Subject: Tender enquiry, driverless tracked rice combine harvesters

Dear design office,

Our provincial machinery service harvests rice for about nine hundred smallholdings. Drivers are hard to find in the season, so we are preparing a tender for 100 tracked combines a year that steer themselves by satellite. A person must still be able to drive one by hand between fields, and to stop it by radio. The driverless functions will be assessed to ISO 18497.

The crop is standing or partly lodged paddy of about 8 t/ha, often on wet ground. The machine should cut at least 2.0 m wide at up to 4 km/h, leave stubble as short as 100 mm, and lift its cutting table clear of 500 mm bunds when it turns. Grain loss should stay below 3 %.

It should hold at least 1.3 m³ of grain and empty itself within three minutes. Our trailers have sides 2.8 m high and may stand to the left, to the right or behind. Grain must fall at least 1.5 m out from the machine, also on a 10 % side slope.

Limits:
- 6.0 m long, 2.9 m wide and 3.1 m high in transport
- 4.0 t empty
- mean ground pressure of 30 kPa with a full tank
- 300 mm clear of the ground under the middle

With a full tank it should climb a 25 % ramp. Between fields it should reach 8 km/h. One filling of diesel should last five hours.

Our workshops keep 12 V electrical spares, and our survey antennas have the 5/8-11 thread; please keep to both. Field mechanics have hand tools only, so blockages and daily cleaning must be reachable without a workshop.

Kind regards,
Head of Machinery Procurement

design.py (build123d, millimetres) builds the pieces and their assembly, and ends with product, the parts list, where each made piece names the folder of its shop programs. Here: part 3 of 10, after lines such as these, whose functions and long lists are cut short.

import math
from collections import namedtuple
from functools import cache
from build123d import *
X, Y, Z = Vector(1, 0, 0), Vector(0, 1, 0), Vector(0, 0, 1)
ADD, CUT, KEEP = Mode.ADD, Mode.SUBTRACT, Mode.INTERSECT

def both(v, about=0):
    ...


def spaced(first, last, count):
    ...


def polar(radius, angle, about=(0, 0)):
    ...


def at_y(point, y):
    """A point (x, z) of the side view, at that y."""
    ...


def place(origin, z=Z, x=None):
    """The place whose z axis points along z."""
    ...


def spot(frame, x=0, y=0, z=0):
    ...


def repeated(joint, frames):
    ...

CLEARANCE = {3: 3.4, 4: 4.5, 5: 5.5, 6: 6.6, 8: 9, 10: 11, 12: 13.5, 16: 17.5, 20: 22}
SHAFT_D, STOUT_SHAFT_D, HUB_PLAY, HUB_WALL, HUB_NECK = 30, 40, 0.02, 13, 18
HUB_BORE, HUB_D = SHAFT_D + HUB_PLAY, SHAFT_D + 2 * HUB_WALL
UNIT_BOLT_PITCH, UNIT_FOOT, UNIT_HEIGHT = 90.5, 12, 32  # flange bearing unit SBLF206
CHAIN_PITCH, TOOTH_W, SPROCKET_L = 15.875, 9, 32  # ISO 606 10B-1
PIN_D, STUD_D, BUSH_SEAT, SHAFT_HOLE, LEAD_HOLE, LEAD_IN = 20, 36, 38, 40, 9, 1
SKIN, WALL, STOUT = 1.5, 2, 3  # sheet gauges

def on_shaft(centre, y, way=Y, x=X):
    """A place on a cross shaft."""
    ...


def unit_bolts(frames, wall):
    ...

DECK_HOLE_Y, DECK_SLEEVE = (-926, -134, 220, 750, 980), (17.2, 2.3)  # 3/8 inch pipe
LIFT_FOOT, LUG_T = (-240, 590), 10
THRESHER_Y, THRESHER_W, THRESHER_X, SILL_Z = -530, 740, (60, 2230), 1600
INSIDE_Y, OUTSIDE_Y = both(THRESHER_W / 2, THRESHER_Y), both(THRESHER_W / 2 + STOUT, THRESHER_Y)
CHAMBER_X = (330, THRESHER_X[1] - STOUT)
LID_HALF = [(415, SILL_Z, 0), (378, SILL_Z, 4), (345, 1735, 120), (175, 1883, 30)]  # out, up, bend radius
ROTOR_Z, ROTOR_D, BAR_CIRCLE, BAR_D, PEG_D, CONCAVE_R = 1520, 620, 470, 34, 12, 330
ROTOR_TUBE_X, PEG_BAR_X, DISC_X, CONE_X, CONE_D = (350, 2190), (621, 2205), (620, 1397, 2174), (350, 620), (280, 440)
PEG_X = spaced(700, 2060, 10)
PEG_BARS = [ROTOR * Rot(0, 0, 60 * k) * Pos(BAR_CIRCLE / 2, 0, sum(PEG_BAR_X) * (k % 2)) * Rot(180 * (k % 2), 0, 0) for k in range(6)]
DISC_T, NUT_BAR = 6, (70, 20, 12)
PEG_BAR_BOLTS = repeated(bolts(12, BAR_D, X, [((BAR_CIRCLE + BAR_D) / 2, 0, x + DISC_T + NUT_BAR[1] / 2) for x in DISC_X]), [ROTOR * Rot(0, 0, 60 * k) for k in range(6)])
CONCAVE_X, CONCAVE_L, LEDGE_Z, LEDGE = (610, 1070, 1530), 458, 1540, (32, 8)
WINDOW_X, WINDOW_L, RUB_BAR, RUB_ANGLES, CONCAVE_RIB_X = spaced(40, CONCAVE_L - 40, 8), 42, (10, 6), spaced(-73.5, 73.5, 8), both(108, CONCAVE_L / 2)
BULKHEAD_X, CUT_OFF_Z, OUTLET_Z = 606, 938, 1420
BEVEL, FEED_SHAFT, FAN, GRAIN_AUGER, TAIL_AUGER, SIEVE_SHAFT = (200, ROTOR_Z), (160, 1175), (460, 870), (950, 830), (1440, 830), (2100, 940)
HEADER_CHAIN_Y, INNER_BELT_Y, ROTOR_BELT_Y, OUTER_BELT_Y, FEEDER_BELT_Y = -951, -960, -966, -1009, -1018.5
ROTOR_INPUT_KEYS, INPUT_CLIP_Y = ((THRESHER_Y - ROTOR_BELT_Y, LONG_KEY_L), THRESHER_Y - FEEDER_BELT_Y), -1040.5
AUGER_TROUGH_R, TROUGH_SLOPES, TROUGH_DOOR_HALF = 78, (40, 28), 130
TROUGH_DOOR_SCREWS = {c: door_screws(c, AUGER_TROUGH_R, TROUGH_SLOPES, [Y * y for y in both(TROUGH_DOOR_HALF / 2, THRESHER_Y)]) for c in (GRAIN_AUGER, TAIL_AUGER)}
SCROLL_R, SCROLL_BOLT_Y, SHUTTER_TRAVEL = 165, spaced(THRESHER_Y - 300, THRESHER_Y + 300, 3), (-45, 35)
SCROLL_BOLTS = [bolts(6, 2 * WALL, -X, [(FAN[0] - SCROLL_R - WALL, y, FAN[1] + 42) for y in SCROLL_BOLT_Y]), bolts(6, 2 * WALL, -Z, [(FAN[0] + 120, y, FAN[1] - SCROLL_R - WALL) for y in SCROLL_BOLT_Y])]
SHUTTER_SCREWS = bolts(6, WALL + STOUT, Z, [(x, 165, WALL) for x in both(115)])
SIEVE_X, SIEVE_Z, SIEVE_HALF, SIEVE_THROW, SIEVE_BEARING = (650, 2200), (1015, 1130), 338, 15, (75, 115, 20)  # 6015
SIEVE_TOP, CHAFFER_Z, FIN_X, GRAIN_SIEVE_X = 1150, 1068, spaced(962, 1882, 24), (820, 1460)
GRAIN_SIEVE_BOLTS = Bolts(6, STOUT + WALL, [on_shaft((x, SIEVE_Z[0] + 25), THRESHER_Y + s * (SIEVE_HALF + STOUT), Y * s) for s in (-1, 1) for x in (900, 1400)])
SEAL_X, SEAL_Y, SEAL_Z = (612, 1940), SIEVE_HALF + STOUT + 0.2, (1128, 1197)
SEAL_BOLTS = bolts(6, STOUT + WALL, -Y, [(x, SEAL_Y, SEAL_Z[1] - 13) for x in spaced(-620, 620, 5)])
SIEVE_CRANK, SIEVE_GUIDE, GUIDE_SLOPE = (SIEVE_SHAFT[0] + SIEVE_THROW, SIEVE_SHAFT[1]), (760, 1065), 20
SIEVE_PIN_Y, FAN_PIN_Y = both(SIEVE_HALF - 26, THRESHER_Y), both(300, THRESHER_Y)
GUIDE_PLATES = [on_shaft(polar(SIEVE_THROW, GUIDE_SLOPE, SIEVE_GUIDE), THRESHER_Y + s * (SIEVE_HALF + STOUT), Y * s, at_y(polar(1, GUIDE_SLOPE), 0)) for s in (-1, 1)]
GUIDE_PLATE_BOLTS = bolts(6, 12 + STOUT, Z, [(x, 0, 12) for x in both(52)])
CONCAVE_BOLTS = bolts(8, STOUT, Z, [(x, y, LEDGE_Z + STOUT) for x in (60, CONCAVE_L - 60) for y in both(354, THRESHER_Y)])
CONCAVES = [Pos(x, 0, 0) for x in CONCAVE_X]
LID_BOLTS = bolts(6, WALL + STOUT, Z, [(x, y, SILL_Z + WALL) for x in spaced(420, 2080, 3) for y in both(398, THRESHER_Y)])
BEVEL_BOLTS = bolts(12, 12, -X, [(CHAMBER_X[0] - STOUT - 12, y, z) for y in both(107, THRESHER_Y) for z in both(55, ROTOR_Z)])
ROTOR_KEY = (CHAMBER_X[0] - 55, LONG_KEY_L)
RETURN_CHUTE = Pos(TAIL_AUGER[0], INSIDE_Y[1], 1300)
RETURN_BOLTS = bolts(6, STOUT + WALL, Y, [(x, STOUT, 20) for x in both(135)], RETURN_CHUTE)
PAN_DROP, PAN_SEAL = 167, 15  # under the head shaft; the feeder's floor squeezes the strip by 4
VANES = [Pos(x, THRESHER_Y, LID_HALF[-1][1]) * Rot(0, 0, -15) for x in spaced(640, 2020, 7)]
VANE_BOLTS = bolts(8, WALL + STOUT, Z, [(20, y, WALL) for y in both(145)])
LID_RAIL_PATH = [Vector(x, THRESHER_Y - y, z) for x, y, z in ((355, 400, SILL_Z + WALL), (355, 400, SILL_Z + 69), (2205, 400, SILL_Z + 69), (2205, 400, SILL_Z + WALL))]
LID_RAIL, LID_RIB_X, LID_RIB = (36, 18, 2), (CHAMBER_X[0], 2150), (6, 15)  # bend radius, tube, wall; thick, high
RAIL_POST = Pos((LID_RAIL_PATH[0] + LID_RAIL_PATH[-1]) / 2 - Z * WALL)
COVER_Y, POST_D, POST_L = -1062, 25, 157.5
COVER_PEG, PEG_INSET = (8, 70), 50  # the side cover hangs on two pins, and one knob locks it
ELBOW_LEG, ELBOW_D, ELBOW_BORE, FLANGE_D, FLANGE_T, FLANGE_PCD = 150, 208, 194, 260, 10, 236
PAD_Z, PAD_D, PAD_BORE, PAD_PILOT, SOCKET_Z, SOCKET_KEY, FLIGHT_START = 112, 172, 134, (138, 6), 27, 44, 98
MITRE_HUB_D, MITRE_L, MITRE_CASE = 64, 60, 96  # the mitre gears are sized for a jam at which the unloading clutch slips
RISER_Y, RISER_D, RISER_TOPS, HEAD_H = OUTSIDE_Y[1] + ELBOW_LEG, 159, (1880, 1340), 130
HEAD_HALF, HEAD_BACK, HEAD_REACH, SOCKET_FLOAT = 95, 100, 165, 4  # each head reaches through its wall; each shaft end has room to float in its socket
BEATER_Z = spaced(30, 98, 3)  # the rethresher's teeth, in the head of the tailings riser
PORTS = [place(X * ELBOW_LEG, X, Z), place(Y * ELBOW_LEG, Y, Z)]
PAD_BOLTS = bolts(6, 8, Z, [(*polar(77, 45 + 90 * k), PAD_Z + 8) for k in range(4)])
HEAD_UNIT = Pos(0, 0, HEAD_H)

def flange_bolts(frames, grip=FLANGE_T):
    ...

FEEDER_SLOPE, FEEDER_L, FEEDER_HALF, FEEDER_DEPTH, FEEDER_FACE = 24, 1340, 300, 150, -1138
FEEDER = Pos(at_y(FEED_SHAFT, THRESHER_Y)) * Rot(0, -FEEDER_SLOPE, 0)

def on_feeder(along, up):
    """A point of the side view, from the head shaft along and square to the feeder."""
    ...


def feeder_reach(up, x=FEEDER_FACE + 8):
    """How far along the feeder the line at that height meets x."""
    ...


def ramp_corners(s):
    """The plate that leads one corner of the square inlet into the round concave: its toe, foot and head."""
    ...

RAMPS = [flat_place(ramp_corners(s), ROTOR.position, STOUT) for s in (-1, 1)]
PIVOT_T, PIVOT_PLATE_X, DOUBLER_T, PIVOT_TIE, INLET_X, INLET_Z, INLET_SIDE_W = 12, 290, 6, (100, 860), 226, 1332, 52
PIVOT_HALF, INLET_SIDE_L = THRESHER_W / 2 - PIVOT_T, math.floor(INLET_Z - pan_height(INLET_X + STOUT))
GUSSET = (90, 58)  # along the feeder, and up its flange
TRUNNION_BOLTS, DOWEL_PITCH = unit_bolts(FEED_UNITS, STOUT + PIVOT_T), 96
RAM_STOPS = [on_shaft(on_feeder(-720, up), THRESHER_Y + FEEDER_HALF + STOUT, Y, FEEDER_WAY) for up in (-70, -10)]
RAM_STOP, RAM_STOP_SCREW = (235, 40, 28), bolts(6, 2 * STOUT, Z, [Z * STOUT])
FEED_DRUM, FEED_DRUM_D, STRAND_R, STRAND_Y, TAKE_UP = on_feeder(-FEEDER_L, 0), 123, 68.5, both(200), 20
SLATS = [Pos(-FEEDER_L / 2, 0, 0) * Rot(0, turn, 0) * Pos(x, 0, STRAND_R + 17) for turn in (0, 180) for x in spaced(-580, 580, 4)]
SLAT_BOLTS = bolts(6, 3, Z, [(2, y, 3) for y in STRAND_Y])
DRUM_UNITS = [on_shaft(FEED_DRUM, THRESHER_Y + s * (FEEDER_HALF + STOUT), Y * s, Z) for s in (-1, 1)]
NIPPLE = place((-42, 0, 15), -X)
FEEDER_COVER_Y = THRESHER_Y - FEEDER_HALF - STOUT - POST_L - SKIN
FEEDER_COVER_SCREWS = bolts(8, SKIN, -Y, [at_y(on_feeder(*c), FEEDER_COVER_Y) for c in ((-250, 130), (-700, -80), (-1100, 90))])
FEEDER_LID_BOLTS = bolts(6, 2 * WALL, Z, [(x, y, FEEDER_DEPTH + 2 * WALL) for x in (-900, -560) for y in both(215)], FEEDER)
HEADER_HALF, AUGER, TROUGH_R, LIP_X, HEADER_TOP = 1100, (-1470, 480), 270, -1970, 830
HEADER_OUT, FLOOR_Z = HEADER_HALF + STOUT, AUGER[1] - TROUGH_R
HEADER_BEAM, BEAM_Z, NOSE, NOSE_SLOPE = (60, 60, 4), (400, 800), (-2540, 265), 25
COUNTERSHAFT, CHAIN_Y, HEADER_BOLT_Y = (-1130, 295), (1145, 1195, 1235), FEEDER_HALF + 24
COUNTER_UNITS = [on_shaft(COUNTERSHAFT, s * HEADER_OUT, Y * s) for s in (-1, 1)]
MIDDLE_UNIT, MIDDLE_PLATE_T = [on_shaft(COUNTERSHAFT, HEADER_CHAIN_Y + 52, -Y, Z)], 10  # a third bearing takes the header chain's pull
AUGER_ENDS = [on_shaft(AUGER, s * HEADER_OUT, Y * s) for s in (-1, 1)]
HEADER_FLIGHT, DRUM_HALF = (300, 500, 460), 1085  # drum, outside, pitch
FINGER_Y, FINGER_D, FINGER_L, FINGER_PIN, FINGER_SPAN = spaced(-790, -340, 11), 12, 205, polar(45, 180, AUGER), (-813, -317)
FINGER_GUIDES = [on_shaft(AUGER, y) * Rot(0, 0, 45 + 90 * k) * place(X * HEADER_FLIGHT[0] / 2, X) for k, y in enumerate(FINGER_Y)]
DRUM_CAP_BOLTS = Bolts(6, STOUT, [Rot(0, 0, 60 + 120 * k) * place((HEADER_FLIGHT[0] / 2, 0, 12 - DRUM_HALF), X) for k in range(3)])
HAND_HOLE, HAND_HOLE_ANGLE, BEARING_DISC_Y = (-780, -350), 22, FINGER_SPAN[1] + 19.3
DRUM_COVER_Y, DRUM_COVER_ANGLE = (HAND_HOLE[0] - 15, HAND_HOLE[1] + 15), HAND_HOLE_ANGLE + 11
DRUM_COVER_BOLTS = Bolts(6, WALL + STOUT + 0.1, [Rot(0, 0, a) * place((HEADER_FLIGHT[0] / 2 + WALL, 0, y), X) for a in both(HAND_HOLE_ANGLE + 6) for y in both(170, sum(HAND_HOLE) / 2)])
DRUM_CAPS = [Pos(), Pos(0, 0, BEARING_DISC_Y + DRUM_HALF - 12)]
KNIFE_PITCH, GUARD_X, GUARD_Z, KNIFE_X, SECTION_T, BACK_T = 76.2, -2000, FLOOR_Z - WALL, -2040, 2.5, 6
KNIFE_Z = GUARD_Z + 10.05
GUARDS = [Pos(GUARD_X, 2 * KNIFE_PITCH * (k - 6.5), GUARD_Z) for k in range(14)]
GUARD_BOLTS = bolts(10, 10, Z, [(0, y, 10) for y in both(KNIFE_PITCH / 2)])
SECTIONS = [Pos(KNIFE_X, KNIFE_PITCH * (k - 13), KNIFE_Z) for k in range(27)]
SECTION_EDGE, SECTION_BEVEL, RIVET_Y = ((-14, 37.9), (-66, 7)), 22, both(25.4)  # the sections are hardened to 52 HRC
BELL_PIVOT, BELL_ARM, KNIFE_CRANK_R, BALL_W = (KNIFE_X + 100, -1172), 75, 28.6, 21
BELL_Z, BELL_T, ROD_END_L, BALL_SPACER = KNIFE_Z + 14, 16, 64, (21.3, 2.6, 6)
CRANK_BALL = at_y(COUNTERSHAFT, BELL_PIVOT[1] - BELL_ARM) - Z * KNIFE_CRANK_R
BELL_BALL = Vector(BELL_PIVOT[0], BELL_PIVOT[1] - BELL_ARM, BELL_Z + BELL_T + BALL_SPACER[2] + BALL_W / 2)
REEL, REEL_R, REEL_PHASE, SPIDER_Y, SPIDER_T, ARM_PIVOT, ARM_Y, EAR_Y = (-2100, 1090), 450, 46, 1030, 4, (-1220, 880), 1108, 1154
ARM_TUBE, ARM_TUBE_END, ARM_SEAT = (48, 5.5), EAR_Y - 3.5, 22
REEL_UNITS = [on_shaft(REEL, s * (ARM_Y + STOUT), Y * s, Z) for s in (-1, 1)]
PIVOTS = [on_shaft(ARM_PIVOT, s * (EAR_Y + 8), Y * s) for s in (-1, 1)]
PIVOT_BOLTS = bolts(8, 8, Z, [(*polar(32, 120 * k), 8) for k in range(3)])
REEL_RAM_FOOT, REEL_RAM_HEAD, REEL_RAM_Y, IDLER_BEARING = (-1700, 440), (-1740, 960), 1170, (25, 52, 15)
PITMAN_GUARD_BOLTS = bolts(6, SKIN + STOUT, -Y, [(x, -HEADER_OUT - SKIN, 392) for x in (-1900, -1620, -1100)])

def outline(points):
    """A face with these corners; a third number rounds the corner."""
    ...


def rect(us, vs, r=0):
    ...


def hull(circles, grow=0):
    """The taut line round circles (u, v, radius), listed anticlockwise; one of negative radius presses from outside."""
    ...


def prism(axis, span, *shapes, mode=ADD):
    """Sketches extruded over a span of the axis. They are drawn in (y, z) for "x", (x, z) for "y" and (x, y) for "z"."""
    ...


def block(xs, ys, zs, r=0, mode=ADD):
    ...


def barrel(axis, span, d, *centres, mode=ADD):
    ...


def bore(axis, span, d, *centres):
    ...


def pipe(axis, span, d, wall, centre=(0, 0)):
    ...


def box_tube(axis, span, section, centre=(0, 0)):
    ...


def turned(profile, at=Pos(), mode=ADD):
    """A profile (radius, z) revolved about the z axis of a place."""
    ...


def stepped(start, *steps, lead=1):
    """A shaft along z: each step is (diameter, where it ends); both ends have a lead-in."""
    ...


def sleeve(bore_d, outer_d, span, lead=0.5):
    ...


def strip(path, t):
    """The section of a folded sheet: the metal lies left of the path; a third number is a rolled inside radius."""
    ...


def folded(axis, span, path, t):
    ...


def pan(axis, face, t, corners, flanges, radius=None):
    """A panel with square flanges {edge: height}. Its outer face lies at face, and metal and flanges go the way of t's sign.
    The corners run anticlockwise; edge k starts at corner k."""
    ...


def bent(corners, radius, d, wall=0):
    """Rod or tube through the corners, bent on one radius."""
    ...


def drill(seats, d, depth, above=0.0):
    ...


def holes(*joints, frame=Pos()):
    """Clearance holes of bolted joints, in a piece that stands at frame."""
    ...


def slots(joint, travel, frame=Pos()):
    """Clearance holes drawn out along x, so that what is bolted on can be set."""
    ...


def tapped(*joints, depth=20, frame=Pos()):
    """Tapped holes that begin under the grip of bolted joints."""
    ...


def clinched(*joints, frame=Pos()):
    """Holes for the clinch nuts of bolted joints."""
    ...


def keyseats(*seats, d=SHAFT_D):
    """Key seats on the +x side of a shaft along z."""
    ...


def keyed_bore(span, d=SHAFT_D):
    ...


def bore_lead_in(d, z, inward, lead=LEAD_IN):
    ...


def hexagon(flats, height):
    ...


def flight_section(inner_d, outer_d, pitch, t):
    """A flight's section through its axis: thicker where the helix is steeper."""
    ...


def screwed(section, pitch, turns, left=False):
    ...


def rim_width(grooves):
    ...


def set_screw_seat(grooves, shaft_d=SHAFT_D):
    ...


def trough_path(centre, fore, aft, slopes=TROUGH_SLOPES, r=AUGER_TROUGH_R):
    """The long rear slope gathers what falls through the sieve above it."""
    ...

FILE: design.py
@cache
def make_trough_door():
    with BuildPart() as p:
        folded("y", both(TROUGH_DOOR_HALF, THRESHER_Y), trough_path((0, 0), 105, 105, r=AUGER_TROUGH_R + WALL), WALL)
        holes(TROUGH_DOOR_SCREWS[GRAIN_AUGER], frame=Pos(at_y(GRAIN_AUGER, 0)))
    return p.part


def make_fan_scroll():
    with BuildPart() as p:
        x, z = FAN
        folded("y", both(THRESHER_W / 2 - 1, THRESHER_Y), [(x + 138, z - SCROLL_R), (x - SCROLL_R, z - SCROLL_R, SCROLL_R), (x - SCROLL_R, z + 60)], WALL)
        holes(*SCROLL_BOLTS)
    return p.part


def make_fan_hood():
    with BuildPart() as p:
        (x, z), r, wrap = FAN, SCROLL_R - 5, 63
        front, corner = x - SCROLL_R + WALL, x + r * math.tan(math.radians(wrap / 2))
        folded("y", INSIDE_Y, [(front, z + 26), (front, z + r, 100), (corner, z + r, r), polar(3.5, -wrap, polar(r, 90 - wrap, FAN))], WALL)
        clinched(SCROLL_BOLTS[0])
    return p.part


@cache
def make_fan_shutter():
    with BuildPart() as p:
        block(both(140), (90, 240), (0, WALL), 8)
        prism("z", (0, WALL), *(hull([(at.position.X, at.position.Y - move, CLEARANCE[6] / 2) for move in SHUTTER_TRAVEL]) for at in SHUTTER_SCREWS.seats), mode=CUT)
    return p.part


def make_bulkhead():
    with BuildPart() as p:
        span = (BULKHEAD_X, BULKHEAD_X + STOUT)
        prism("x", span, rect(INSIDE_Y, (CUT_OFF_Z, ROTOR_Z)))  # its lower edge is the fan's cut-off
        bore("x", span, 2 * CONCAVE_R, (THRESHER_Y, ROTOR_Z))
    return p.part


@cache
def make_ramp():
    with BuildPart() as p:
        prism("z", both(STOUT / 2), [(*tuple(spot(RAMPS[1].inverse(), *corner))[:2], 2) for corner in ramp_corners(1)])
    return p.part


def make_feed_pan():
    with BuildPart() as p:
        span, notch = (-PAN_DROP - STOUT, -PAN_DROP), math.ceil(feeder_reach(-PAN_DROP, PIVOT_PLATE_X))
        block((-45, notch), both(PIVOT_HALF), span)
        block((notch, 412), both(THRESHER_W / 2), span)
    return p.part


def make_pan_seal():
    with BuildPart() as p:
        block((-43, -23), both(PIVOT_HALF), (-PAN_DROP, PAN_SEAL - PAN_DROP))
    return p.part


def make_return_chute():
    with BuildPart() as p:
        folded("x", both(150), [(-120, -110), (0, 0), (0, 35)], WALL)
        clinched(RETURN_BOLTS, frame=RETURN_CHUTE)
    return p.part


@cache
def make_concave_ledge():
    with BuildPart() as p:
        block((CONCAVE_X[0], CONCAVE_X[-1] + CONCAVE_L), both(LEDGE[0] / 2), (-LEDGE[1], 0))
        tapped(repeated(CONCAVE_BOLTS, CONCAVES), frame=Pos(0, INSIDE_Y[0] + LEDGE[0] / 2, LEDGE_Z))
    return p.part


@cache
def make_cover_post():
    with BuildPart() as p:
        barrel("z", (-POST_L, 0), POST_D)
        bore("z", (-22, 0), 8)
        bore("y", both(20), COVER_PEG[0], (0, SKIN - PEG_INSET))
    return p.part


@cache
def make_concave():
    with BuildPart() as p:
        top, r = LEDGE_Z + STOUT, CONCAVE_R
        path = [(368, top), (r, top), (r, ROTOR_Z - r, r), (-r, ROTOR_Z - r, r), (-r, top), (-368, top)]
        folded("x", (0, CONCAVE_L), [(THRESHER_Y + c[0], *c[1:]) for c in path], STOUT)
        windows = [[polar(r + dr, a + da, (THRESHER_Y, ROTOR_Z)) for dr, da in ((-5, -2.5), (8, -2.5), (8, 2.5), (-5, 2.5))] for a in spaced(193, 347, 23)]
        for x in WINDOW_X:
            prism("x", both(WINDOW_L / 2, x), *windows, mode=CUT)
        holes(CONCAVE_BOLTS)
    return p.part


@cache
def make_rub_bar():
    with BuildPart() as p:
        wide, high = RUB_BAR
        seat = -math.sqrt(CONCAVE_R ** 2 - (wide / 2) ** 2)
        block((0, CONCAVE_L), both(wide / 2), (seat, seat + high))
    return p.part


@cache
def make_concave_rib():
    with BuildPart() as p:
        r = CONCAVE_R + STOUT
        barrel("x", both(2.5), 2 * r + 6, (0, -30))
        bore("x", both(2.5), 2 * r)
        block(both(2.5), both(2 * r), (-90, r), mode=CUT)
    return p.part


def make_fan_core():
    with BuildPart() as p:
        pipe("z", both(330, THRESHER_Y), 38, 3.8)
        bore("x", both(30), 8, *((0, y) for y in FAN_PIN_Y))
    return p.part


@cache
def make_fan_spider():
    with BuildPart() as p:
        arm = [(22, -22, 5), (128, -22), (128, 0), (45, 0)]
        prism("z", both(2), [(*tuple(Vector(c[0], c[1]).rotate(Axis.Z, 90 * k))[:2], *c[2:]) for k in range(4) for c in arm])
        bore("z", both(2), 38.3)
    return p.part


@cache
def make_fan_blade():
    with BuildPart() as p:
        folded("z", both(350), [(66, 0), (130, 0), (146, 16)], WALL)
    return p.part


@cache
def make_sieve_side():
    with BuildPart() as p:
        (x0, x1), z0, (cx, cz) = SIEVE_X, SIEVE_Z[0], SIEVE_CRANK
        prism("y", both(STOUT / 2), [(x0, z0, 8), (cx - 140, z0, 30), (cx - 70, cz - 80, 40), (x1, cz - 80, 40), (x1, cz + 60, 30), (SEAL_X[1], SIEVE_TOP, 30), (x0 + 60, SIEVE_TOP, 30), (x0, SIEVE_TOP - 12, 8)])
        bore("y", both(STOUT), 130.3, SIEVE_CRANK)
        right = Pos(0, THRESHER_Y + SIEVE_HALF + STOUT / 2, 0)
        holes(GRAIN_SIEVE_BOLTS, frame=right)
        clinched(repeated(GUIDE_PLATE_BOLTS, GUIDE_PLATES[1:]), frame=right)
    return p.part


def make_grain_pan():
    with BuildPart() as p:
        x, z = SIEVE_X[0] + 5, SIEVE_Z[1] - 26
        folded("y", both(SIEVE_HALF), [(x + 100 * k + dx, z + dz) for k in range(3) for dx, dz in ((0, 0), (78, 16))] + [(x + 300, z)], SKIN)
    return p.part


@cache
def make_chaffer_fin():
    with BuildPart() as p:
        folded("y", both(SIEVE_HALF), [(0, 0), (0, 12), polar(48, 30, (0, 12))], SKIN)
    return p.part


def make_grain_sieve():
    with BuildPart() as p:
        z = SIEVE_Z[0] + 8
        pan("z", z, WALL, rect(GRAIN_SIEVE_X, both(SIEVE_HALF, THRESHER_Y)), {0: 30, 1: 14, 2: 30, 3: 14})
        columns = spaced(GRAIN_SIEVE_X[0] + 30, GRAIN_SIEVE_X[1] - 30, 30)
        prism("z", (z, z + WALL), *(rect(both(5, x), both(34, THRESHER_Y + y)) for x in columns for y in spaced(-280, 280, 8)), mode=CUT)
        clinched(GRAIN_SIEVE_BOLTS)
    return p.part


@cache
def make_side_deflector():
    with BuildPart() as p:
        lip = SEAL_Y + STOUT + WALL
        folded("x", both((SEAL_X[1] - SEAL_X[0]) / 2), [(lip, SEAL_Z[1] - 27), (lip, SEAL_Z[1] + 3), (THRESHER_W / 2, SEAL_Z[1] + 27)], WALL)
        clinched(SEAL_BOLTS)
    return p.part


@cache
def make_sieve_seal():
    with BuildPart() as p:
        prism("y", (SEAL_Y, SEAL_Y + STOUT), rect(both((SEAL_X[1] - SEAL_X[0]) / 2), SEAL_Z))
        holes(SEAL_BOLTS)
    return p.part


@cache
def make_sieve_ring():
    with BuildPart() as p:
        seat = SIEVE_BEARING[1] / 2 - 0.005
        turned([(53, -4), (65, -4), (65, 22), (seat + 1, 22), (seat, 21), (seat, 0), (53, 0)])
    return p.part


@cache
def make_eccentric_blank():
    with BuildPart() as p:
        stepped(-30, (SIEVE_BEARING[0] - 1, 0), (SIEVE_BEARING[0] + 0.01, SIEVE_BEARING[2]), (82, SIEVE_BEARING[2] + 4))
    return p.part


@cache
def make_eccentric():
    with BuildPart() as p:
        add(make_eccentric_blank())
        bore("z", both(40), HUB_BORE, (-SIEVE_THROW, 0))
        bore("x", both(40), 8, (0, -18))
    return p.part


@cache
def make_guide_plate():
    with BuildPart() as p:
        block(both(66), both(26), (0, 12), 8)
        prism("z", (0, 12), hull([(-22, 0, 12.15), (22, 0, 12.15)]), mode=CUT)
        holes(GUIDE_PLATE_BOLTS)
    return p.part


@cache
def make_guide_stud():
    with BuildPart() as p:
        stepped(-27, (24, -16.5), (36, 0))
        bore("z", (-27, 0), 10)
    return p.part


def make_rotor_nose():
    with BuildPart() as p:
        stepped(CHAMBER_X[0] - 95, (STOUT_SHAFT_D, ROTOR_TUBE_X[0] - 6), (67.8, ROTOR_TUBE_X[0] + 40))
        keyseats(ROTOR_KEY, d=STOUT_SHAFT_D)
    return p.part


def make_rotor_tail():
    with BuildPart() as p:
        stepped(ROTOR_TUBE_X[1] - 40, (67.8, ROTOR_TUBE_X[1] + 6), (SHAFT_D, THRESHER_X[1] + UNIT_HEIGHT + 4))
    return p.part


@cache
def make_rotor_disc():
    with BuildPart() as p:
        span = (0, DISC_T)
        barrel("z", span, BAR_CIRCLE)
        bore("z", span, 76.4)
        bore("z", span, BAR_D + 0.3, *(polar(BAR_CIRCLE / 2, 60 * k) for k in range(6)))
        bore("z", span, 90, *(polar(135, 30 + 60 * k) for k in range(6)))
    return p.part


@cache
def make_peg_bar():
    with BuildPart() as p:
        pipe("z", (DISC_X[0] + 1, sum(PEG_BAR_X) - DISC_X[0] - 1), BAR_D, 4)
        bore("x", both(BAR_D), PEG_D + 0.2, *((0, x) for x in PEG_X))
        holes(PEG_BAR_BOLTS, frame=PEG_BARS[0])
    return p.part


@cache
def make_peg():
    with BuildPart() as p:
        barrel("z", (-BAR_D / 2, (ROTOR_D - BAR_CIRCLE) / 2), PEG_D)
    return p.part


def cone_path():
    return [(CONE_D[1] / 2, CONE_X[1] - CONE_X[0] - WALL), (CONE_D[0] / 2, 0, 10), (38.2, 0)]


def make_feed_cone():
    with BuildPart() as p:
        revolve(Plane.XZ.location * strip(cone_path(), WALL), Axis.Z)
    return p.part


@cache
def make_cone_flight():
    with BuildPart() as p:
        screwed(flight_section(CONE_D[0], ROTOR_D - 10, HEADER_FLIGHT[2], STOUT), HEADER_FLIGHT[2], 0.5)
        (top, height), (bottom, *_), _ = cone_path()
        spiral = [Vector(polar(bottom + 2.7 + (top - bottom) * (20 + HEADER_FLIGHT[2] * a / 360) / height, a)) for a in spaced(-10, 190, 21)]
        prism("z", both(height), Wire([Edge.make_spline(spiral), Edge.make_line(spiral[-1], spiral[0])]), mode=CUT)
    return p.part


def gear_seat(axis, hub_d, reach):
    bore(axis, (0, reach), hub_d + 0.1)
    bore(axis, both(1.55, hub_d / 2 + 11.5), hub_d + 6.1)


def bevel_box(half, reach, neck, hub_d):
    prism("x", (-half, reach), rect(both(half), both(half - 12), 18))
    barrel("y", (-neck, 0), 72)
    block(both(hub_d / 2 + 8), both(hub_d / 2 + 8), both(hub_d / 2 + 8), mode=CUT)
    bore("y", (-neck, 0), SHAFT_D + 0.1)
    gear_seat("x", hub_d, reach)


def make_rotor_gearbox():
    with BuildPart() as p:
        reach = CHAMBER_X[0] - STOUT - BEVEL[0]
        prism("x", (reach - 12, reach), rect(both(124), both(78), 18))
        bevel_box(90, reach, 400, 60)
        holes(BEVEL_BOLTS, frame=Pos(at_y(BEVEL, THRESHER_Y)))
    return p.part


@cache
def make_bevel_pinion(hub_d, pulley_at):
    with BuildPart() as p:
        r = hub_d / 2 + 2
        turned([(0, 8), (7.3, 8), (r - 0.7, r), (SHAFT_D / 2, r), (SHAFT_D / 2, pulley_at[-1] + 30), (0, pulley_at[-1] + 30)])
        keyseats(*pulley_at)
    return p.part


def make_rotor_input():
    with BuildPart() as p:
        shoulder, groove = THRESHER_Y - ROTOR_BELT_Y - rim_width(3) / 2, THRESHER_Y - INPUT_CLIP_Y
        add(make_bevel_pinion(60, ROTOR_INPUT_KEYS))
        barrel("z", (shoulder - 5, shoulder), 42)  # both pulleys lie between this shoulder and a circlip
        turned(rect((14.3, SHAFT_D), (groove, groove + 1.6)), mode=CUT)
        bore("z", (groove + 5, groove + 30), 2 * SHAFT_D)
    return p.part


@cache
def make_bevel_wheel(hub_d, socket_d, socket_from, end):
    with BuildPart() as p:
        r = hub_d / 2 + 2
        turned([(0, 8), (7.3, 8), (r - 0.7, r), (hub_d / 2, r), (hub_d / 2, end), (0, end)])
        barrel("z", both(1.5, hub_d / 2 + 11.5), hub_d + 6)
        keyed_bore((socket_from - SOCKET_FLOAT, end), socket_d)
        bore_lead_in(socket_d, end, -1, 2)
    return p.part


def lid_path():
    return [(THRESHER_Y + s * y, z, r) for s in (-1, 1) for y, z, r in LID_HALF[::-s]]


def make_thresher_lid():
    with BuildPart() as p:
        folded("x", (CHAMBER_X[0], THRESHER_X[1]), lid_path(), WALL)
        holes(LID_BOLTS, repeated(VANE_BOLTS, VANES))
        drill([RAIL_POST], DECK_SLEEVE[0] + 0.3, 0, WALL)
    return p.part


def make_lid_rail():
    with BuildPart() as p:
        bent(LID_RAIL_PATH, *LID_RAIL)
    return p.part


@cache
def make_lid_rib():
    with BuildPart() as p:
        thick, high = LID_RIB
        path = lid_path()[1:-1]
        prism("x", (0, thick), strip(path, WALL + high))
        prism("x", (0, thick), strip(path, WALL + 0.1), rect(both(THRESHER_W, THRESHER_Y), (0, SILL_Z + 12)), mode=CUT)
    return p.part


@cache
def make_lid_end():
    with BuildPart() as p:
        path = lid_path()[1:-1]
        prism("x", (0, STOUT), [path[0][:2], *path[1:-1], path[-1][:2]])
    return p.part


@cache
def make_lid_vane():
    with BuildPart() as p:
        pan("x", 0, STOUT, [(-160, 0), (-160, -14), (-260, -85), (-235, -100), (-130, -38, 200), (130, -38, 200), (235, -100), (260, -85), (160, -14), (160, 0)], {9: 32})
        holes(VANE_BOLTS)
    return p.part


def elbow_body(d, reach):
    """Two legs and the ball between them."""
    turned([(0, -d / 2), (d / 2, -d / 2, d / 2), (d / 2, reach), (0, reach)], place((0, 0, 0), X, -Y))
    turned([(0, 0), (d / 2 - 0.5, 0), (d / 2 - 0.5, reach), (0, reach)], place((0, 0, 0), Y, X))


def elbow_outside():
    elbow_body(ELBOW_D, ELBOW_LEG)
    turned([(0, 40), (PAD_D / 2 + 2.5, 40), (PAD_D / 2, PAD_Z), (0, PAD_Z)])
    for port in PORTS:
        turned([(0, 0), (FLANGE_D / 2, 0), (FLANGE_D / 2, -14), (ELBOW_D / 2 - 4, -20), (0, -20)], port)


@cache
def make_elbow():
    with BuildPart() as p:
        elbow_outside()
        add(make_elbow_core(ELBOW_LEG + 1), mode=CUT)
        bore("z", (PAD_Z - PAD_PILOT[1], PAD_Z), PAD_PILOT[0])
        tapped(PAD_BOLTS, depth=14)
        tapped(flange_bolts(PORTS), depth=20)
    return p.part


@cache
def make_elbow_core(reach):
    with BuildPart() as p:
        elbow_body(ELBOW_BORE, reach)
        barrel("z", (0, reach), PAD_BORE)
    return p.part


@cache
def make_mitre_case():
    with BuildPart() as p:
        half, room = MITRE_CASE / 2, MITRE_HUB_D / 2 + 2.1
        block(both(half), both(half), both(half), 12)
        barrel("z", (0, PAD_Z), 40)
        stepped(PAD_Z - PAD_PILOT[1] + 1, (PAD_PILOT[0] - 0.1, PAD_Z + 4))
        barrel("z", (PAD_Z, PAD_Z + 8), PAD_D)
        block(both(room), both(room), both(room + 2), mode=CUT)
        gear_seat("x", MITRE_HUB_D, half)
        gear_seat("y", MITRE_HUB_D, half)
        holes(PAD_BOLTS)
    return p.part


@cache
def make_mitre_gear():
    with BuildPart() as p:
        add(make_bevel_wheel(MITRE_HUB_D, SHAFT_D, SOCKET_Z, MITRE_L))
        turned(rect((SHAFT_D / 2 + 8, MITRE_HUB_D), (MITRE_CASE / 2 + 1, MITRE_L)), mode=CUT)  # the slim nose passes the elbow's pad bore
    return p.part


@cache
def make_flange(tube_d):
    with BuildPart() as p:
        pipe("z", (0, FLANGE_T), FLANGE_D, (FLANGE_D - tube_d - 0.4) / 2)
        holes(flange_bolts([Pos()]))
    return p.part


@cache
def make_riser_floor():
    with BuildPart() as p:
        folded("x", both(HEAD_HALF - STOUT), [(-HEAD_BACK, HEAD_H - STOUT), (-HEAD_BACK, 0), (HEAD_REACH, 0)], STOUT)
        bore("z", (0, STOUT), RISER_D + 0.4)
    return p.part


@cache
def make_riser_hood():
    with BuildPart() as p:
        folded("y", (STOUT - HEAD_BACK, HEAD_REACH), [(HEAD_HALF, 0), (HEAD_HALF, HEAD_H), (-HEAD_HALF, HEAD_H), (-HEAD_HALF, 0)], STOUT)
        bore("z", (0, HEAD_H), SHAFT_HOLE)
        holes(unit_bolts([HEAD_UNIT], STOUT))
    return p.part


@cache
def make_riser_seal():
    with BuildPart() as p:
        prism("y", (0, STOUT), rect(both(HEAD_HALF + 22), (-22, HEAD_H + 22), 10))
        prism("y", (0, STOUT), rect(both(HEAD_HALF), (0, HEAD_H)), mode=CUT)
    return p.part


@cache
def make_rethresher_beater():
    with BuildPart() as p:
        prism("y", both(3), rect((SHAFT_D / 2, 27), (BEATER_Z[0] - 6, BEATER_Z[-1] + 6)))
        prism("y", both(3), *(rect((SHAFT_D / 2, 72), both(6, z)) for z in BEATER_Z))
    return p.part


# Feeder
@cache
def make_feeder_side():
    with BuildPart() as p:
        d, right = FEEDER_DEPTH, Pos(0, THRESHER_Y + FEEDER_HALF + STOUT / 2, 0)
        prism("y", both(STOUT / 2), [on_feeder(feeder_reach(-d), -d), (*on_feeder(120, -d), 115), (*on_feeder(120, d), 115), on_feeder(feeder_reach(d), d)])
        bore("y", both(STOUT), 84.3, FEED_SHAFT)
        prism("y", both(STOUT), hull([(FEEDER_FACE - 30, FEED_DRUM[1], 17), (FEED_DRUM[0] + TAKE_UP / 2, FEED_DRUM[1], 17)]), mode=CUT)
        slots(unit_bolts(DRUM_UNITS[1:], STOUT), TAKE_UP, frame=right)
        clinched(repeated(RAM_STOP_SCREW, RAM_STOPS), frame=right)
    return p.part


@cache
def make_feeder_doubler():
    with BuildPart() as p:
        prism("y", both(DOUBLER_T / 2), hull([(*FEED_SHAFT, 58), (*on_feeder(-190, 0), 90)]))
        bore("y", both(DOUBLER_T), 84.3, FEED_SHAFT)
    return p.part


def make_feeder_floor():
    with BuildPart() as p:
        y, z = FEEDER_HALF + 2 * STOUT, -FEEDER_DEPTH - 2 * STOUT
        folded("x", (feeder_reach(z + 34), -20), [(-y, z + 34), (-y, z), (y, z), (y, z + 34)], STOUT)
        block((feeder_reach(z + STOUT), -20), both(FEEDER_HALF - STOUT), (z, z + STOUT))
    return p.part


@cache
def make_feeder_gusset():
    with BuildPart() as p:
        length, height = GUSSET
        prism("y", both(3), [(0, 0), polar(length, FEEDER_SLOPE), polar(length, FEEDER_SLOPE, (0, height)), (0, height)])
    return p.part


def make_feeder_roof():
    with BuildPart() as p:
        knee = (5 + 115 * math.tan(math.radians(20)), FEEDER_DEPTH)  # the tail follows the sides round, close under the inlet roof
        folded("y", both(FEEDER_HALF + STOUT), [(feeder_reach(FEEDER_DEPTH + WALL), FEEDER_DEPTH), (*knee, 115), polar(50, -40, knee)], WALL)
        block((-920, -540), both(190), (FEEDER_DEPTH, FEEDER_DEPTH + WALL), 30, CUT)
        clinched(FEEDER_LID_BOLTS, frame=FEEDER)
    return p.part


def make_feeder_lid():
    with BuildPart() as p:
        block((-945, -515), both(235), (FEEDER_DEPTH + WALL, FEEDER_DEPTH + 2 * WALL), 20)
        holes(FEEDER_LID_BOLTS, frame=FEEDER)
    return p.part


@cache
def make_feeder_flange():
    with BuildPart() as p:
        prism("y", both(HEADER_BOLT_Y + 20), rect((0, 8), (-35, 30)))
        bore("x", (0, 8), CLEARANCE[12], *((y, 10) for y in both(HEADER_BOLT_Y)))
    return p.part


@cache
def make_ram_lug():
    with BuildPart() as p:
        prism("y", both(LUG_T / 2), [(-30, -30, 28), (30, -30, 28), (130, 69), (-30, 69)])
        bore("y", both(LUG_T), PIN_D + 0.3)
    return p.part


def make_ram_stop(length, width, height):
    with BuildPart() as p:
        folded("x", both(length / 2), [(-width / 2, height), (-width / 2, 0), (width / 2, 0), (width / 2, height)], STOUT)
        holes(RAM_STOP_SCREW)
    return p.part


@cache
def make_pivot_ring():
    with BuildPart() as p:
        sleeve(68, 84, (0, 25))
        drill([NIPPLE], 6, 10)
    return p.part


@cache
def make_pivot_bush():
    with BuildPart() as p:
        sleeve(60.3, 68.09, (0, 25))
        drill([NIPPLE], 4, 14)
    return p.part


@cache
def make_grease_nipple():
    with BuildPart() as p:
        hexagon(7, 3)
        turned([(0, -5.5), (3, -5.5), (3, 3), (2.4, 3), (2.4, 6), (3.25, 7.5), (2.2, 10), (0, 10)])
    return p.part


@cache
def make_trunnion():
    with BuildPart() as p:
        gap = PIVOT_HALF - FEEDER_HALF
        stepped(0, (60, 25.3), (76, gap - 14), (116, gap))
        bore("z", (0, gap), SHAFT_HOLE)
        bore("z", (gap - 14, gap), 10, *((x, 0) for x in both(UNIT_BOLT_PITCH / 2)))
        bore("z", (gap - 14, gap), 8, *((0, y) for y in both(DOWEL_PITCH / 2)))
    return p.part


@cache
def make_disc(d, hole_d, t):
    with BuildPart() as p:
        pipe("z", both(t / 2), d, (d - hole_d) / 2)
    return p.part


@cache
def make_feeder_chain():
    with BuildPart() as p:
        circles = [(-FEEDER_L, 0, STRAND_R), (0, 0, STRAND_R)]
        prism("y", both(9), hull(circles, 7))
        for slat in SLATS:
            extrude(slat * outline(rect(both(12), both(14))), amount=-13)
        prism("y", both(9), hull(circles, -7), mode=CUT)
        prism("y", both(TOOTH_W / 2 + 0.3), hull(circles, 2.95), mode=CUT)
        tapped(repeated(SLAT_BOLTS, SLATS), depth=15, frame=Pos(0, STRAND_Y[0], 0))
    return p.part


@cache
def make_slat():
    with BuildPart() as p:
        prism("y", both(280), [(-10, 0), (10, 0), (10, 3), (-7, 3), (-7, 20), (-10, 20)])
        holes(SLAT_BOLTS)
    return p.part


def make_feeder_cover():
    with BuildPart() as p:
        top = FEEDER_DEPTH + 12
        corners = [on_feeder(feeder_reach(top, -45), top), on_feeder(feeder_reach(top, -1060), top), (-1060, 420), (-900, 380, 30), (-350, 720, 30), (-45, 885)]
        pan("y", FEEDER_COVER_Y, SKIN, corners, {0: POST_L})
        holes(FEEDER_COVER_SCREWS)
    return p.part


# Header
def make_header_trough():
    with BuildPart() as p:
        back = AUGER[0] + TROUGH_R
        folded("y", both(HEADER_HALF), [(back, BEAM_Z[1] - 12), (back, FLOOR_Z, TROUGH_R), (LIP_X, FLOOR_Z)], WALL)
        mouth = [polar(TROUGH_R - 20, -10, AUGER), polar(TROUGH_R + 20, -10, AUGER), (back + 20, 755), (back - 20, 755)]
        prism("y", both(FEEDER_HALF, THRESHER_Y), mouth, mode=CUT)
    return p.part


@cache
def make_header_wall():
    with BuildPart() as p:
        beam_x, shoulder = FEEDER_FACE - HEADER_BEAM[0], NOSE[0] + (HEADER_TOP - NOSE[1]) / math.tan(math.radians(NOSE_SLOPE))
        under = HEADER_TOP - HEADER_BEAM[1]
        prism("y", both(STOUT / 2), [NOSE, (NOSE[0], NOSE[1] - 20), (-2150, 180, 100), (-1130, 180, 40), (-1055, 250, 30), (-1055, 400, 30), (FEEDER_FACE, under), (beam_x, under), (beam_x, HEADER_TOP), (shoulder, HEADER_TOP)])
        prism("y", both(STOUT), hull([(*AUGER, 17), (AUGER[0], HEADER_TOP, 17)]), mode=CUT)
        prism("y", both(STOUT), rect((KNIFE_X - 74, KNIFE_X + 18), (KNIFE_Z - 13, KNIFE_Z + 10), 3), mode=CUT)
        bore("y", both(STOUT), SHAFT_HOLE, COUNTERSHAFT)
        holes(unit_bolts([COUNTER_UNITS[1], AUGER_ENDS[1]], STOUT), frame=Pos(0, HEADER_HALF + STOUT / 2, 0))
        clinched(PITMAN_GUARD_BOLTS, frame=Pos(0, -HEADER_HALF - STOUT / 2, 0))
    return p.part


@cache
def make_header_beam(half, bolt_z):
    with BuildPart() as p:
        box_tube("y", both(half), HEADER_BEAM)
        bore("x", both(HEADER_BEAM[0]), DECK_SLEEVE[0] + 0.3, *((y, bolt_z) for y in both(HEADER_BOLT_Y, THRESHER_Y)))
    return p.part


@cache
def make_floor_rib():
    with BuildPart() as p:
        r, beam_x, top = TROUGH_R + WALL, FEEDER_FACE - HEADER_BEAM[0], BEAM_Z[0] - HEADER_BEAM[1] / 2
        prism("y", both(2.5), [(GUARD_X + 60, GUARD_Z), (GUARD_X + 60, GUARD_Z - 28), (AUGER[0] + 150, GUARD_Z - 28, 250), (beam_x + 30, top), (AUGER[0], top), (AUGER[0], GUARD_Z)])
        bore("y", both(2.5), 2 * r, AUGER)
    return p.part


def make_middle_plate():
    with BuildPart() as p:
        (x, z), y, under = COUNTERSHAFT, MIDDLE_UNIT[0].position.Y, BEAM_Z[0] - HEADER_BEAM[1] / 2
        span = (y, y + MIDDLE_PLATE_T)
        prism("y", span, [(x - 58, under), (x - 38, z - 64, 20), (x + 42, z - 64, 20), (x + 42, under - 20, 20), (FEEDER_FACE + 14, under + 50, 5), (FEEDER_FACE, under + 50), (FEEDER_FACE, under)])
        bore("y", span, SHAFT_HOLE, COUNTERSHAFT)
        tapped(unit_bolts(MIDDLE_UNIT, 0))
    return p.part


def make_cutter_bar():
    with BuildPart() as p:
        prism("y", both(HEADER_HALF), rect((GUARD_X - 20, GUARD_X + 60), (GUARD_Z - 10, GUARD_Z)))
        tapped(repeated(GUARD_BOLTS, GUARDS))
    return p.part


@cache
def make_divider():
    with BuildPart() as p:
        folded("x", (0, 450), [(0, 150), (0, 0), (150, 0)], WALL)
        taper = [(0, 20), (410, 150), (0, 150)]
        prism("y", (0, WALL), taper, mode=CUT)
        prism("z", (0, WALL), taper, mode=CUT)
    return p.part


@cache
def make_pivot_ear():
    with BuildPart() as p:
        prism("y", both(4), [(-1385, 750, 15), (-1050, 750, 15), (-1050, 850, 30), (-1190, 1010, 60), (-1385, 950, 40)])
        bore("y", both(4), SHAFT_D + 0.3, ARM_PIVOT)
        tapped(repeated(PIVOT_BOLTS, PIVOTS[1:]), frame=Pos(0, EAR_Y + 4, 0))
    return p.part


@cache
def make_ram_stud(middle, width):
    with BuildPart() as p:
        shoulder, groove = both(width / 2 + 0.2, middle)
        stepped(0, (STUD_D, shoulder), (PIN_D, groove), (19, groove + 1.3), (PIN_D, groove + 5.8))
    return p.part

def make_bell_bracket():
    with BuildPart() as p:
        x, y = BELL_PIVOT
        prism("z", (GUARD_Z - 18, GUARD_Z - 10), [(x - 50, -HEADER_OUT), (x - 35, y - 35, 25), (x + 35, y - 35, 25), (x + 110, -HEADER_OUT)])
        bore("z", (GUARD_Z - 18, GUARD_Z), 40.3, BELL_PIVOT)
    return p.part


def make_bell_post():
    with BuildPart() as p:
        stepped(GUARD_Z - 22, (40, BELL_Z - 3.1), (SHAFT_D, BELL_Z + 17.1), (28.6, BELL_Z + 18.7), (SHAFT_D, BELL_Z + 23))
    return p.part


def make_bell_crank():
    with BuildPart() as p:
        reach = KNIFE_X - BELL_PIVOT[0]
        prism("z", (0, BELL_T), hull([(reach, 0, 20), (0, -BELL_ARM, 24), (0, 0, 34)]))
        bore("z", (0, BELL_T), BUSH_SEAT)
        bore("z", (0, BELL_T), 16, (0, -BELL_ARM))
        bore("z", (0, BELL_T), 12, (reach, 0))
    return p.part


def make_knife_roller():
    with BuildPart() as p:
        turned([(0, -13), (10, -13), (10, 0), (6, 0), (6, 14), (0, 14)])
    return p.part


def make_knife_crank():
    with BuildPart() as p:
        stepped(-20, (96, 20))
        keyed_bore(both(20))
        bore("z", both(20), 16, (0, -KNIFE_CRANK_R))
        drill([place(Y * 48, Y)], 8, 36, 1)
    return p.part


@cache
def make_rod_end_ball():
    with BuildPart() as p:
        Sphere(14.27)
        barrel("z", both(BALL_W / 2), 40, mode=KEEP)
        bore("z", both(BALL_W), 16.05)
    return p.part


@cache
def make_rod_end():
    with BuildPart() as p:
        barrel("z", both(7), 42)
        barrel("x", (27, ROD_END_L), 20)
        block((15, 28), both(9), both(7))
        Sphere(14.3, mode=CUT)
        bore("x", (34, ROD_END_L), 16)
    return p.part


def make_pitman():
    with BuildPart() as p:
        barrel("z", (40, round((BELL_BALL - CRANK_BALL).length) - 40), 16)
    return p.part


@cache
def make_guard():
    with BuildPart() as p:
        prism("y", both(KNIFE_PITCH - 0.2), [(15, 0), (15, 10), (-58, 10), (-58, -7), (-22, -7), (-22, 0)])
        for y in both(KNIFE_PITCH / 2):
            rows = [(-56, 13, -7, 21), (-112, 10, -3, 21), (-165, 2, 10, 14)]
            loft([Plane.YZ.offset(x).location * outline(rect(both(half, y), (low, high))) for x, half, low, high in rows], ruled=True)
        prism("y", both(KNIFE_PITCH), [(-29.8, 4), (-29.8, 22), (-68, 22), (-68, 13.1), (-110, 13.1), (-110, 10), (-50.2, 10), (-50.2, 4), (-45.5, 4), (-45.5, 0), (-34.5, 0), (-34.5, 4)], mode=CUT)
        holes(GUARD_BOLTS)
    return p.part


def make_knife_back():
    with BuildPart() as p:
        prism("y", (BELL_PIVOT[1] - 25, SECTIONS[-1].position.Y + 38), rect(both(10), (-BACK_T, 0)))
        bore("z", (-BACK_T, 0), 5.1, *((0, at.position.Y + y) for at in SECTIONS for y in RIVET_Y))
    return p.part


def make_knife_head():
    with BuildPart() as p:
        block(both(34), (-25, 27), (0, 10), 10)
        prism("z", (0, 10), hull([(-4, 0, 10.15), (12, 0, 10.15)]), mode=CUT)
    return p.part


@cache
def make_knife_section():
    with BuildPart() as p:
        (x0, y0), (x1, y1) = SECTION_EDGE
        prism("z", (0, SECTION_T), [(12, -y0), (12, y0), (x0, y0), (x1, y1), (x1, -y1), (x0, -y0)])
        for s in (-1, 1):
            along = Vector(x1 - x0, s * (y1 - y0)).normalized()
            inward = Z.cross(along) * s
            wedge = Plane(Vector(x0, s * y0) - along * 20, x_dir=inward, z_dir=inward.cross(Z)).location * outline([(0, 0), polar(10, SECTION_BEVEL), (0, 5)])
            extrude(wedge, amount=100, dir=along, mode=CUT)
        bore("z", (0, SECTION_T), 5.2, *((0, y) for y in RIVET_Y))
    return p.part


@cache
def make_rivet():
    with BuildPart() as p:
        grip = SECTION_T + BACK_T
        head = [(2.5, 0), (4.37, 0), (3.3, 1.7), (1.7, 2.7), (0, 3)]
        turned(head + [(r, -grip - z) for r, z in head[::-1]])
    return p.part


def sector(r, half_angle):
    return [(0, 0), polar(r, -half_angle), polar(r, half_angle)]


def make_auger_drum():
    with BuildPart() as p:
        pipe("z", both(DRUM_HALF), HEADER_FLIGHT[0], STOUT)
        drill([on_shaft(AUGER, 0).inverse() * at for at in FINGER_GUIDES], 25, 8, 1)
        holes(repeated(DRUM_CAP_BOLTS, DRUM_CAPS))
        prism("z", HAND_HOLE, sector(HEADER_FLIGHT[0], HAND_HOLE_ANGLE), mode=CUT)
        clinched(DRUM_COVER_BOLTS)
    return p.part


def make_drum_cover():
    with BuildPart() as p:
        pipe("z", DRUM_COVER_Y, HEADER_FLIGHT[0] + 2 * WALL, WALL)
        prism("z", DRUM_COVER_Y, sector(HEADER_FLIGHT[0], DRUM_COVER_ANGLE), mode=KEEP)
        holes(DRUM_COVER_BOLTS)
    return p.part


@cache
def make_drum_disc(hole_d, t):
    with BuildPart() as p:
        barrel("z", both(t / 2), HEADER_FLIGHT[0] - 2 * STOUT - 0.3)
        bore("z", both(t), hole_d)
        bore("z", both(t), 80, *(polar(85, 120 * k) for k in range(3)))
        if t > 10:
            tapped(DRUM_CAP_BOLTS, depth=19, frame=Pos(0, 0, 12 - DRUM_HALF))
    return p.part


@cache
def make_crank_web():
    with BuildPart() as p:
        throw = FINGER_PIN[0] - AUGER[0]
        prism("z", both(5), hull([(throw, 0, 26), (0, 0, 26)]))
        bore("z", both(5), SHAFT_D + 0.3, (throw, 0), (0, 0))
    return p.part


@cache
def make_finger_hub():
    with BuildPart() as p:
        sleeve(SHAFT_D + 0.2, 60, both(22.3))
        bore("x", (0, 30), FINGER_D)
    return p.part


@cache
def make_finger():
    with BuildPart() as p:
        barrel("z", (17, FINGER_L), FINGER_D)
        bore("y", both(FINGER_D), 4, (0, 45))  # for a tommy bar
    return p.part


@cache
def make_finger_guide():
    with BuildPart() as p:
        turned([(7.6, 2), (15, 2), (15, 0), (12.5, 0), (12.5, -3.8), (13, -3.8), (12, -6), (8.2, -6), (6.6, -1.5)])
    return p.part


def make_crank_anchor():
    with BuildPart() as p:
        stepped(0, (116, UNIT_FOOT), (HUB_D, 34))
        keyed_bore((0, 34))
        holes(unit_bolts([Pos()], 0))
        drill([set_screw_seat(1)], 8, 16, 2)
    return p.part


# Reel
@cache
def make_reel_arm(s):
    with BuildPart() as p:
        (x, z), (px, pz) = REEL, ARM_PIVOT
        pan("y", s * ARM_Y, s * STOUT, [(x - 70, z - 70), (px - 130, pz - 92), (px + 45, pz - 30), (px + 45, pz + 34), (x - 70, z + 92)], {0: 36, 3: 36})
        span = both(5, s * ARM_Y)
        bore("y", span, ARM_TUBE[0] + 0.3, ARM_PIVOT)
        bore("y", span, STUD_D + 0.3, REEL_RAM_HEAD)
        prism("y", span, hull([(x - 90, z, 17), (x + TAKE_UP / 2, z, 17)]), mode=CUT)
        slots(unit_bolts(REEL_UNITS, STOUT), TAKE_UP)
    return p.part


def make_arm_tube():
    with BuildPart() as p:
        pipe("z", both(ARM_TUBE_END), *ARM_TUBE)
        drill([place(Z * z, Z * z) for z in both(ARM_TUBE_END)], BUSH_SEAT, ARM_SEAT)
    return p.part


@cache
def make_pivot_pin(spindle):
    with BuildPart() as p:
        seat = 24 + 2 * IDLER_BEARING[2] + 26
        stepped(-40, (SHAFT_D, 0), (84, 8), *([(32, 24), (25.01, seat), (23.9, seat + 1.3), (24.9, seat + 5)] if spindle else []))
        holes(PIVOT_BOLTS)
    return p.part


def make_idler_hub():
    with BuildPart() as p:
        seat, w = IDLER_BEARING[1] / 2 - 0.005, IDLER_BEARING[2]
        turned([(seat, 0), (30, 0), (30, 2 * w + 26), (seat, 2 * w + 26), (seat, w + 26), (23, w + 26), (23, w), (seat, w)])
    return p.part
